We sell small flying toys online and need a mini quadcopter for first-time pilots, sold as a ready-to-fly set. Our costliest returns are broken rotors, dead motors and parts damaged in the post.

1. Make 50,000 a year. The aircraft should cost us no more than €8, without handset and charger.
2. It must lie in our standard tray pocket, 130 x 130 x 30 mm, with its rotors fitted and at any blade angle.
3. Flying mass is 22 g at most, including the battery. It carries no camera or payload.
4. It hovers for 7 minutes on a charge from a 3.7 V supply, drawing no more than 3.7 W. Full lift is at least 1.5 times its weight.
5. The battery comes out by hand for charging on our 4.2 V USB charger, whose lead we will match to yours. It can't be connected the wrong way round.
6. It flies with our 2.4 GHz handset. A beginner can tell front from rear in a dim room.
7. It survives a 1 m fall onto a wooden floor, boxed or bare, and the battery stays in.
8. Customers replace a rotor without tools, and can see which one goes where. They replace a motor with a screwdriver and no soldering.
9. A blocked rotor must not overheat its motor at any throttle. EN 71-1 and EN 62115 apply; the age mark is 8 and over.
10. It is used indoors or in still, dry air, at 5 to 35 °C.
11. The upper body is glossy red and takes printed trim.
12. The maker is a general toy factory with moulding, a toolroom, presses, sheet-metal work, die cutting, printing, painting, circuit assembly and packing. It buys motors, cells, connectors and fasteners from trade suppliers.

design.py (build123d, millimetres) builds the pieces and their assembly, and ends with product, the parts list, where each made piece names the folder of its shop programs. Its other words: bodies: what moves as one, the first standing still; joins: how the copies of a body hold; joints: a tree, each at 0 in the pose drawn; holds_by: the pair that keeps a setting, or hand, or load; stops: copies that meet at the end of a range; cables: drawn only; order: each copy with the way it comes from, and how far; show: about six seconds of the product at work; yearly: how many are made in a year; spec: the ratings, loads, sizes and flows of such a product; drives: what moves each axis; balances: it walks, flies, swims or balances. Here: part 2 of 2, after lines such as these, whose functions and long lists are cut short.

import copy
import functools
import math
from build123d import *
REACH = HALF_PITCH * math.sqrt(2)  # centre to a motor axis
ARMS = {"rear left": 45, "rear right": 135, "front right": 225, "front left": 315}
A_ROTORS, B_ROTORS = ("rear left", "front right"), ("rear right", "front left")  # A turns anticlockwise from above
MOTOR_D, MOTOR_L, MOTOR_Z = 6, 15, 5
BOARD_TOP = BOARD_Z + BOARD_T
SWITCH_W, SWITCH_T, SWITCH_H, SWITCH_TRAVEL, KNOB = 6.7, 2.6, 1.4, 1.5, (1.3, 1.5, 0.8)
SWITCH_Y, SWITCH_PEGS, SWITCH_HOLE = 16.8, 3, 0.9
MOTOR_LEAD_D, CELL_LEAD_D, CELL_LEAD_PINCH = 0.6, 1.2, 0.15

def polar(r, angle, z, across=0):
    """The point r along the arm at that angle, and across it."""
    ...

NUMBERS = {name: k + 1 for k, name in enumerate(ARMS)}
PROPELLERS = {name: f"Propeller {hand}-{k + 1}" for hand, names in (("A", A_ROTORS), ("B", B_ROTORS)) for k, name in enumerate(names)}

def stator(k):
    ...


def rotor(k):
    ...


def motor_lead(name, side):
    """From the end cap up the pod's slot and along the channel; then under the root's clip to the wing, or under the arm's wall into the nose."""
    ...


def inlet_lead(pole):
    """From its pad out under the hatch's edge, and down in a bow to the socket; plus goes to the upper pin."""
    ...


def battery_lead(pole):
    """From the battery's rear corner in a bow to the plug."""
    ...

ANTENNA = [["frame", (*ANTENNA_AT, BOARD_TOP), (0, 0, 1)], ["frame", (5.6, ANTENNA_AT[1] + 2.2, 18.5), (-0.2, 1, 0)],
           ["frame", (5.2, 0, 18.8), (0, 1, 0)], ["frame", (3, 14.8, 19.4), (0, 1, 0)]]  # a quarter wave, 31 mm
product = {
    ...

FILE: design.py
    "joins": [
        *[[f"Motor can-{k}", "Frame-1", "snap"] for k in NUMBERS.values()],
        *[[PROPELLERS[name], f"Motor shaft-{k}", "press"] for name, k in NUMBERS.items()],
        *[[f"Motor socket-{k}", "Flight board-1", "solder"] for k in NUMBERS.values()],
        ["Switch-1", "Flight board-1", "solder"],
        # The plugs hold by their contacts' springs and a friction lock, and pull out by hand
        *[[f"Motor plug-{k}", f"Motor socket-{k}", "press"] for k in NUMBERS.values()],
        ["Battery plug-1", "Battery socket-1", "press"],
        ["Battery pad-1", "Flight board-1", "glue"],  # self-adhesive
        ["Battery-1", "Frame-1", "snap"],  # a thumb in the floor's window pushes it out over the barb
    ],
    "joints": [
        *[{"name": name, "type": "hinge", "on": "frame", "moves": f"rotor {name}", "at": polar(REACH, angle, MOTOR_Z + MOTOR_L), "axis": [0, 0, 1 if name in A_ROTORS else -1]} for name, angle in ARMS.items()],
        {"name": "power", "type": "slide", "on": "frame", "moves": "slider", "at": [0, SWITCH_Y, BOARD_TOP + SWITCH_H / 2], "axis": [1, 0, 0], "range": [-SWITCH_TRAVEL, 0],
         "holds_by": ["Switch slider-1", "Switch-1"]},
    ],
    "stops": [{"joint": "power", "at": at, "between": ["Switch slider-1", "Switch-1"]} for at in (-SWITCH_TRAVEL, 0)],
    # Direct drive, 0.8 mN m/A and 2.5 ohm. A rotor lifts 5 g in hover at 17300 rpm, 0.25 mN m and 0.36 A,
    # and 10 g flat out at 24300 rpm, 0.5 mN m and 0.67 A; stalled, the motor gives 1.1 mN m.
    "drives": [{"joint": name, "by": [f"Motor can-{k}", f"Motor coil-{k}"], "rated": 0.0005, "peak": 0.0011, "speed": 24300 * 6, "brake": False} for name, k in NUMBERS.items()],
    "balances": True,
    # VBAT: the battery, 3.7 V, gives 6.75 A. The motors take 1 A in hover, 2.7 A flat out and 5.9 A with all four starting or stalled,
    # by 24 AWG leads and the 9 A connector to pads J5 (plus) and J6 (minus).
    # The battery is ordered with this plug, a board that cuts overcharge, deep discharge and a short over 8 A, and a PTC thermistor as its fuse
    # +3V3: regulator U4, 30 mA, fed from VBAT through the switch; it feeds controller U1, gyro U2, radio U3 and the four lamps.
    # Motors 1 to 4 (rear left, rear right, front right, front left): 0.67 A each and 1.5 A at peak (1.7 A on a full battery), low-side MOSFETs Q1 to Q4 (5 A)
    # with flyback diodes, 2 A sockets J1 to J4, two 28 AWG leads in each arm; red (B rotors) and white (A rotors) go to pin 1, VBAT, blue and black to the MOSFET.
    # Blocked rotor: U1 reads a 33 milliohm shunt under each MOSFET, and stops all four motors when one takes over 1 A for 0.3 s. No brakes or encoders.
    # Stop: with the switch off the controller is dead, and the gate pull-downs hold all four MOSFETs shut.
    "cables": [
        *[{"d": MOTOR_LEAD_D, "finish": f"{colour} plastic", "through": motor_lead(name, side)}
          for name in ARMS for side, colour in zip((1, -1), ("white", "black") if name in A_ROTORS else ("red", "blue"))],
        *[{"d": CELL_LEAD_D, "finish": f"{colour} rubber", "through": lead(pole)} for lead in (battery_lead, inlet_lead) for pole, colour in (("plus", "red"), ("minus", "black"))],
        {"d": MOTOR_LEAD_D, "finish": "grey plastic", "through": ANTENNA},
    ],
    # A motor's plug, 3.2 across its corners, drops ahead of it through the ledge's 5.1 hole; the leads are drawn into the slot and pressed up into the ribs' funnels.
    # Plugs and the battery socket come on their leads, and are listed where they are plugged in
    "order": [
        {"put": ["Frame-1"]},
        *[{"put": [*stator(k), *rotor(k)], "from": [0, 0, 1], "travel": 20} for k in NUMBERS.values()],
        {"group": "board", "steps": [
            {"put": ["Flight board-1"]},
            {"put": ["Switch-1", "Switch slider-1"], "from": [0, 0, 1], "travel": 5},
            {"put": [f"Motor socket-{k}" for k in NUMBERS.values()], "from": [0, 0, -1], "travel": 5},
            {"put": ["Battery pad-1"], "from": [0, 0, -1], "travel": 8}]},
        {"put": ["@board"], "from": [0, 0, 1], "travel": 15},
        {"put": [f"Screw-{k}" for k in range(1, 5)], "from": [0, 0, 1], "travel": 12},
        {"put": [f"Motor plug-{k}" for k in NUMBERS.values()], "from": [0, 0, -1], "travel": 15},
        {"put": ["Canopy-1"], "from": [0, 0, 1], "travel": 15},
        {"put": [f"Screw-{k}" for k in range(5, 9)], "from": [0, 0, -1], "travel": 18},
        {"put": list(PROPELLERS.values()), "from": [0, 0, 1], "travel": 8},
        {"put": ["Battery-1"], "from": [0, 1, 0], "travel": 35},
        {"put": ["Battery socket-1"], "from": [0, 1, 0], "travel": 12},
        {"put": ["Battery plug-1"], "from": [-1, 0, 0], "travel": 12},
    ],
    "show": [
        {"move": {"power": -SWITCH_TRAVEL}, "seconds": 0.3}, {"move": {"power": 0}, "seconds": 0.3}, {"light": True, "seconds": 0.4},
        {"move": {name: 360 for name in ARMS}, "seconds": 1, "steady": True},
        {"move": {name: 2520 for name in ARMS}, "seconds": 2.5, "steady": True},
        {"move": {name: 4320 if name in A_ROTORS else 3600 for name in ARMS}, "seconds": 1.5, "steady": True},
    ],
    "spec": {"size": [None, None, 27], "grams": 18, "volts": 3.7, "watts": 3.7, "run_hours": 7 / 60},
}
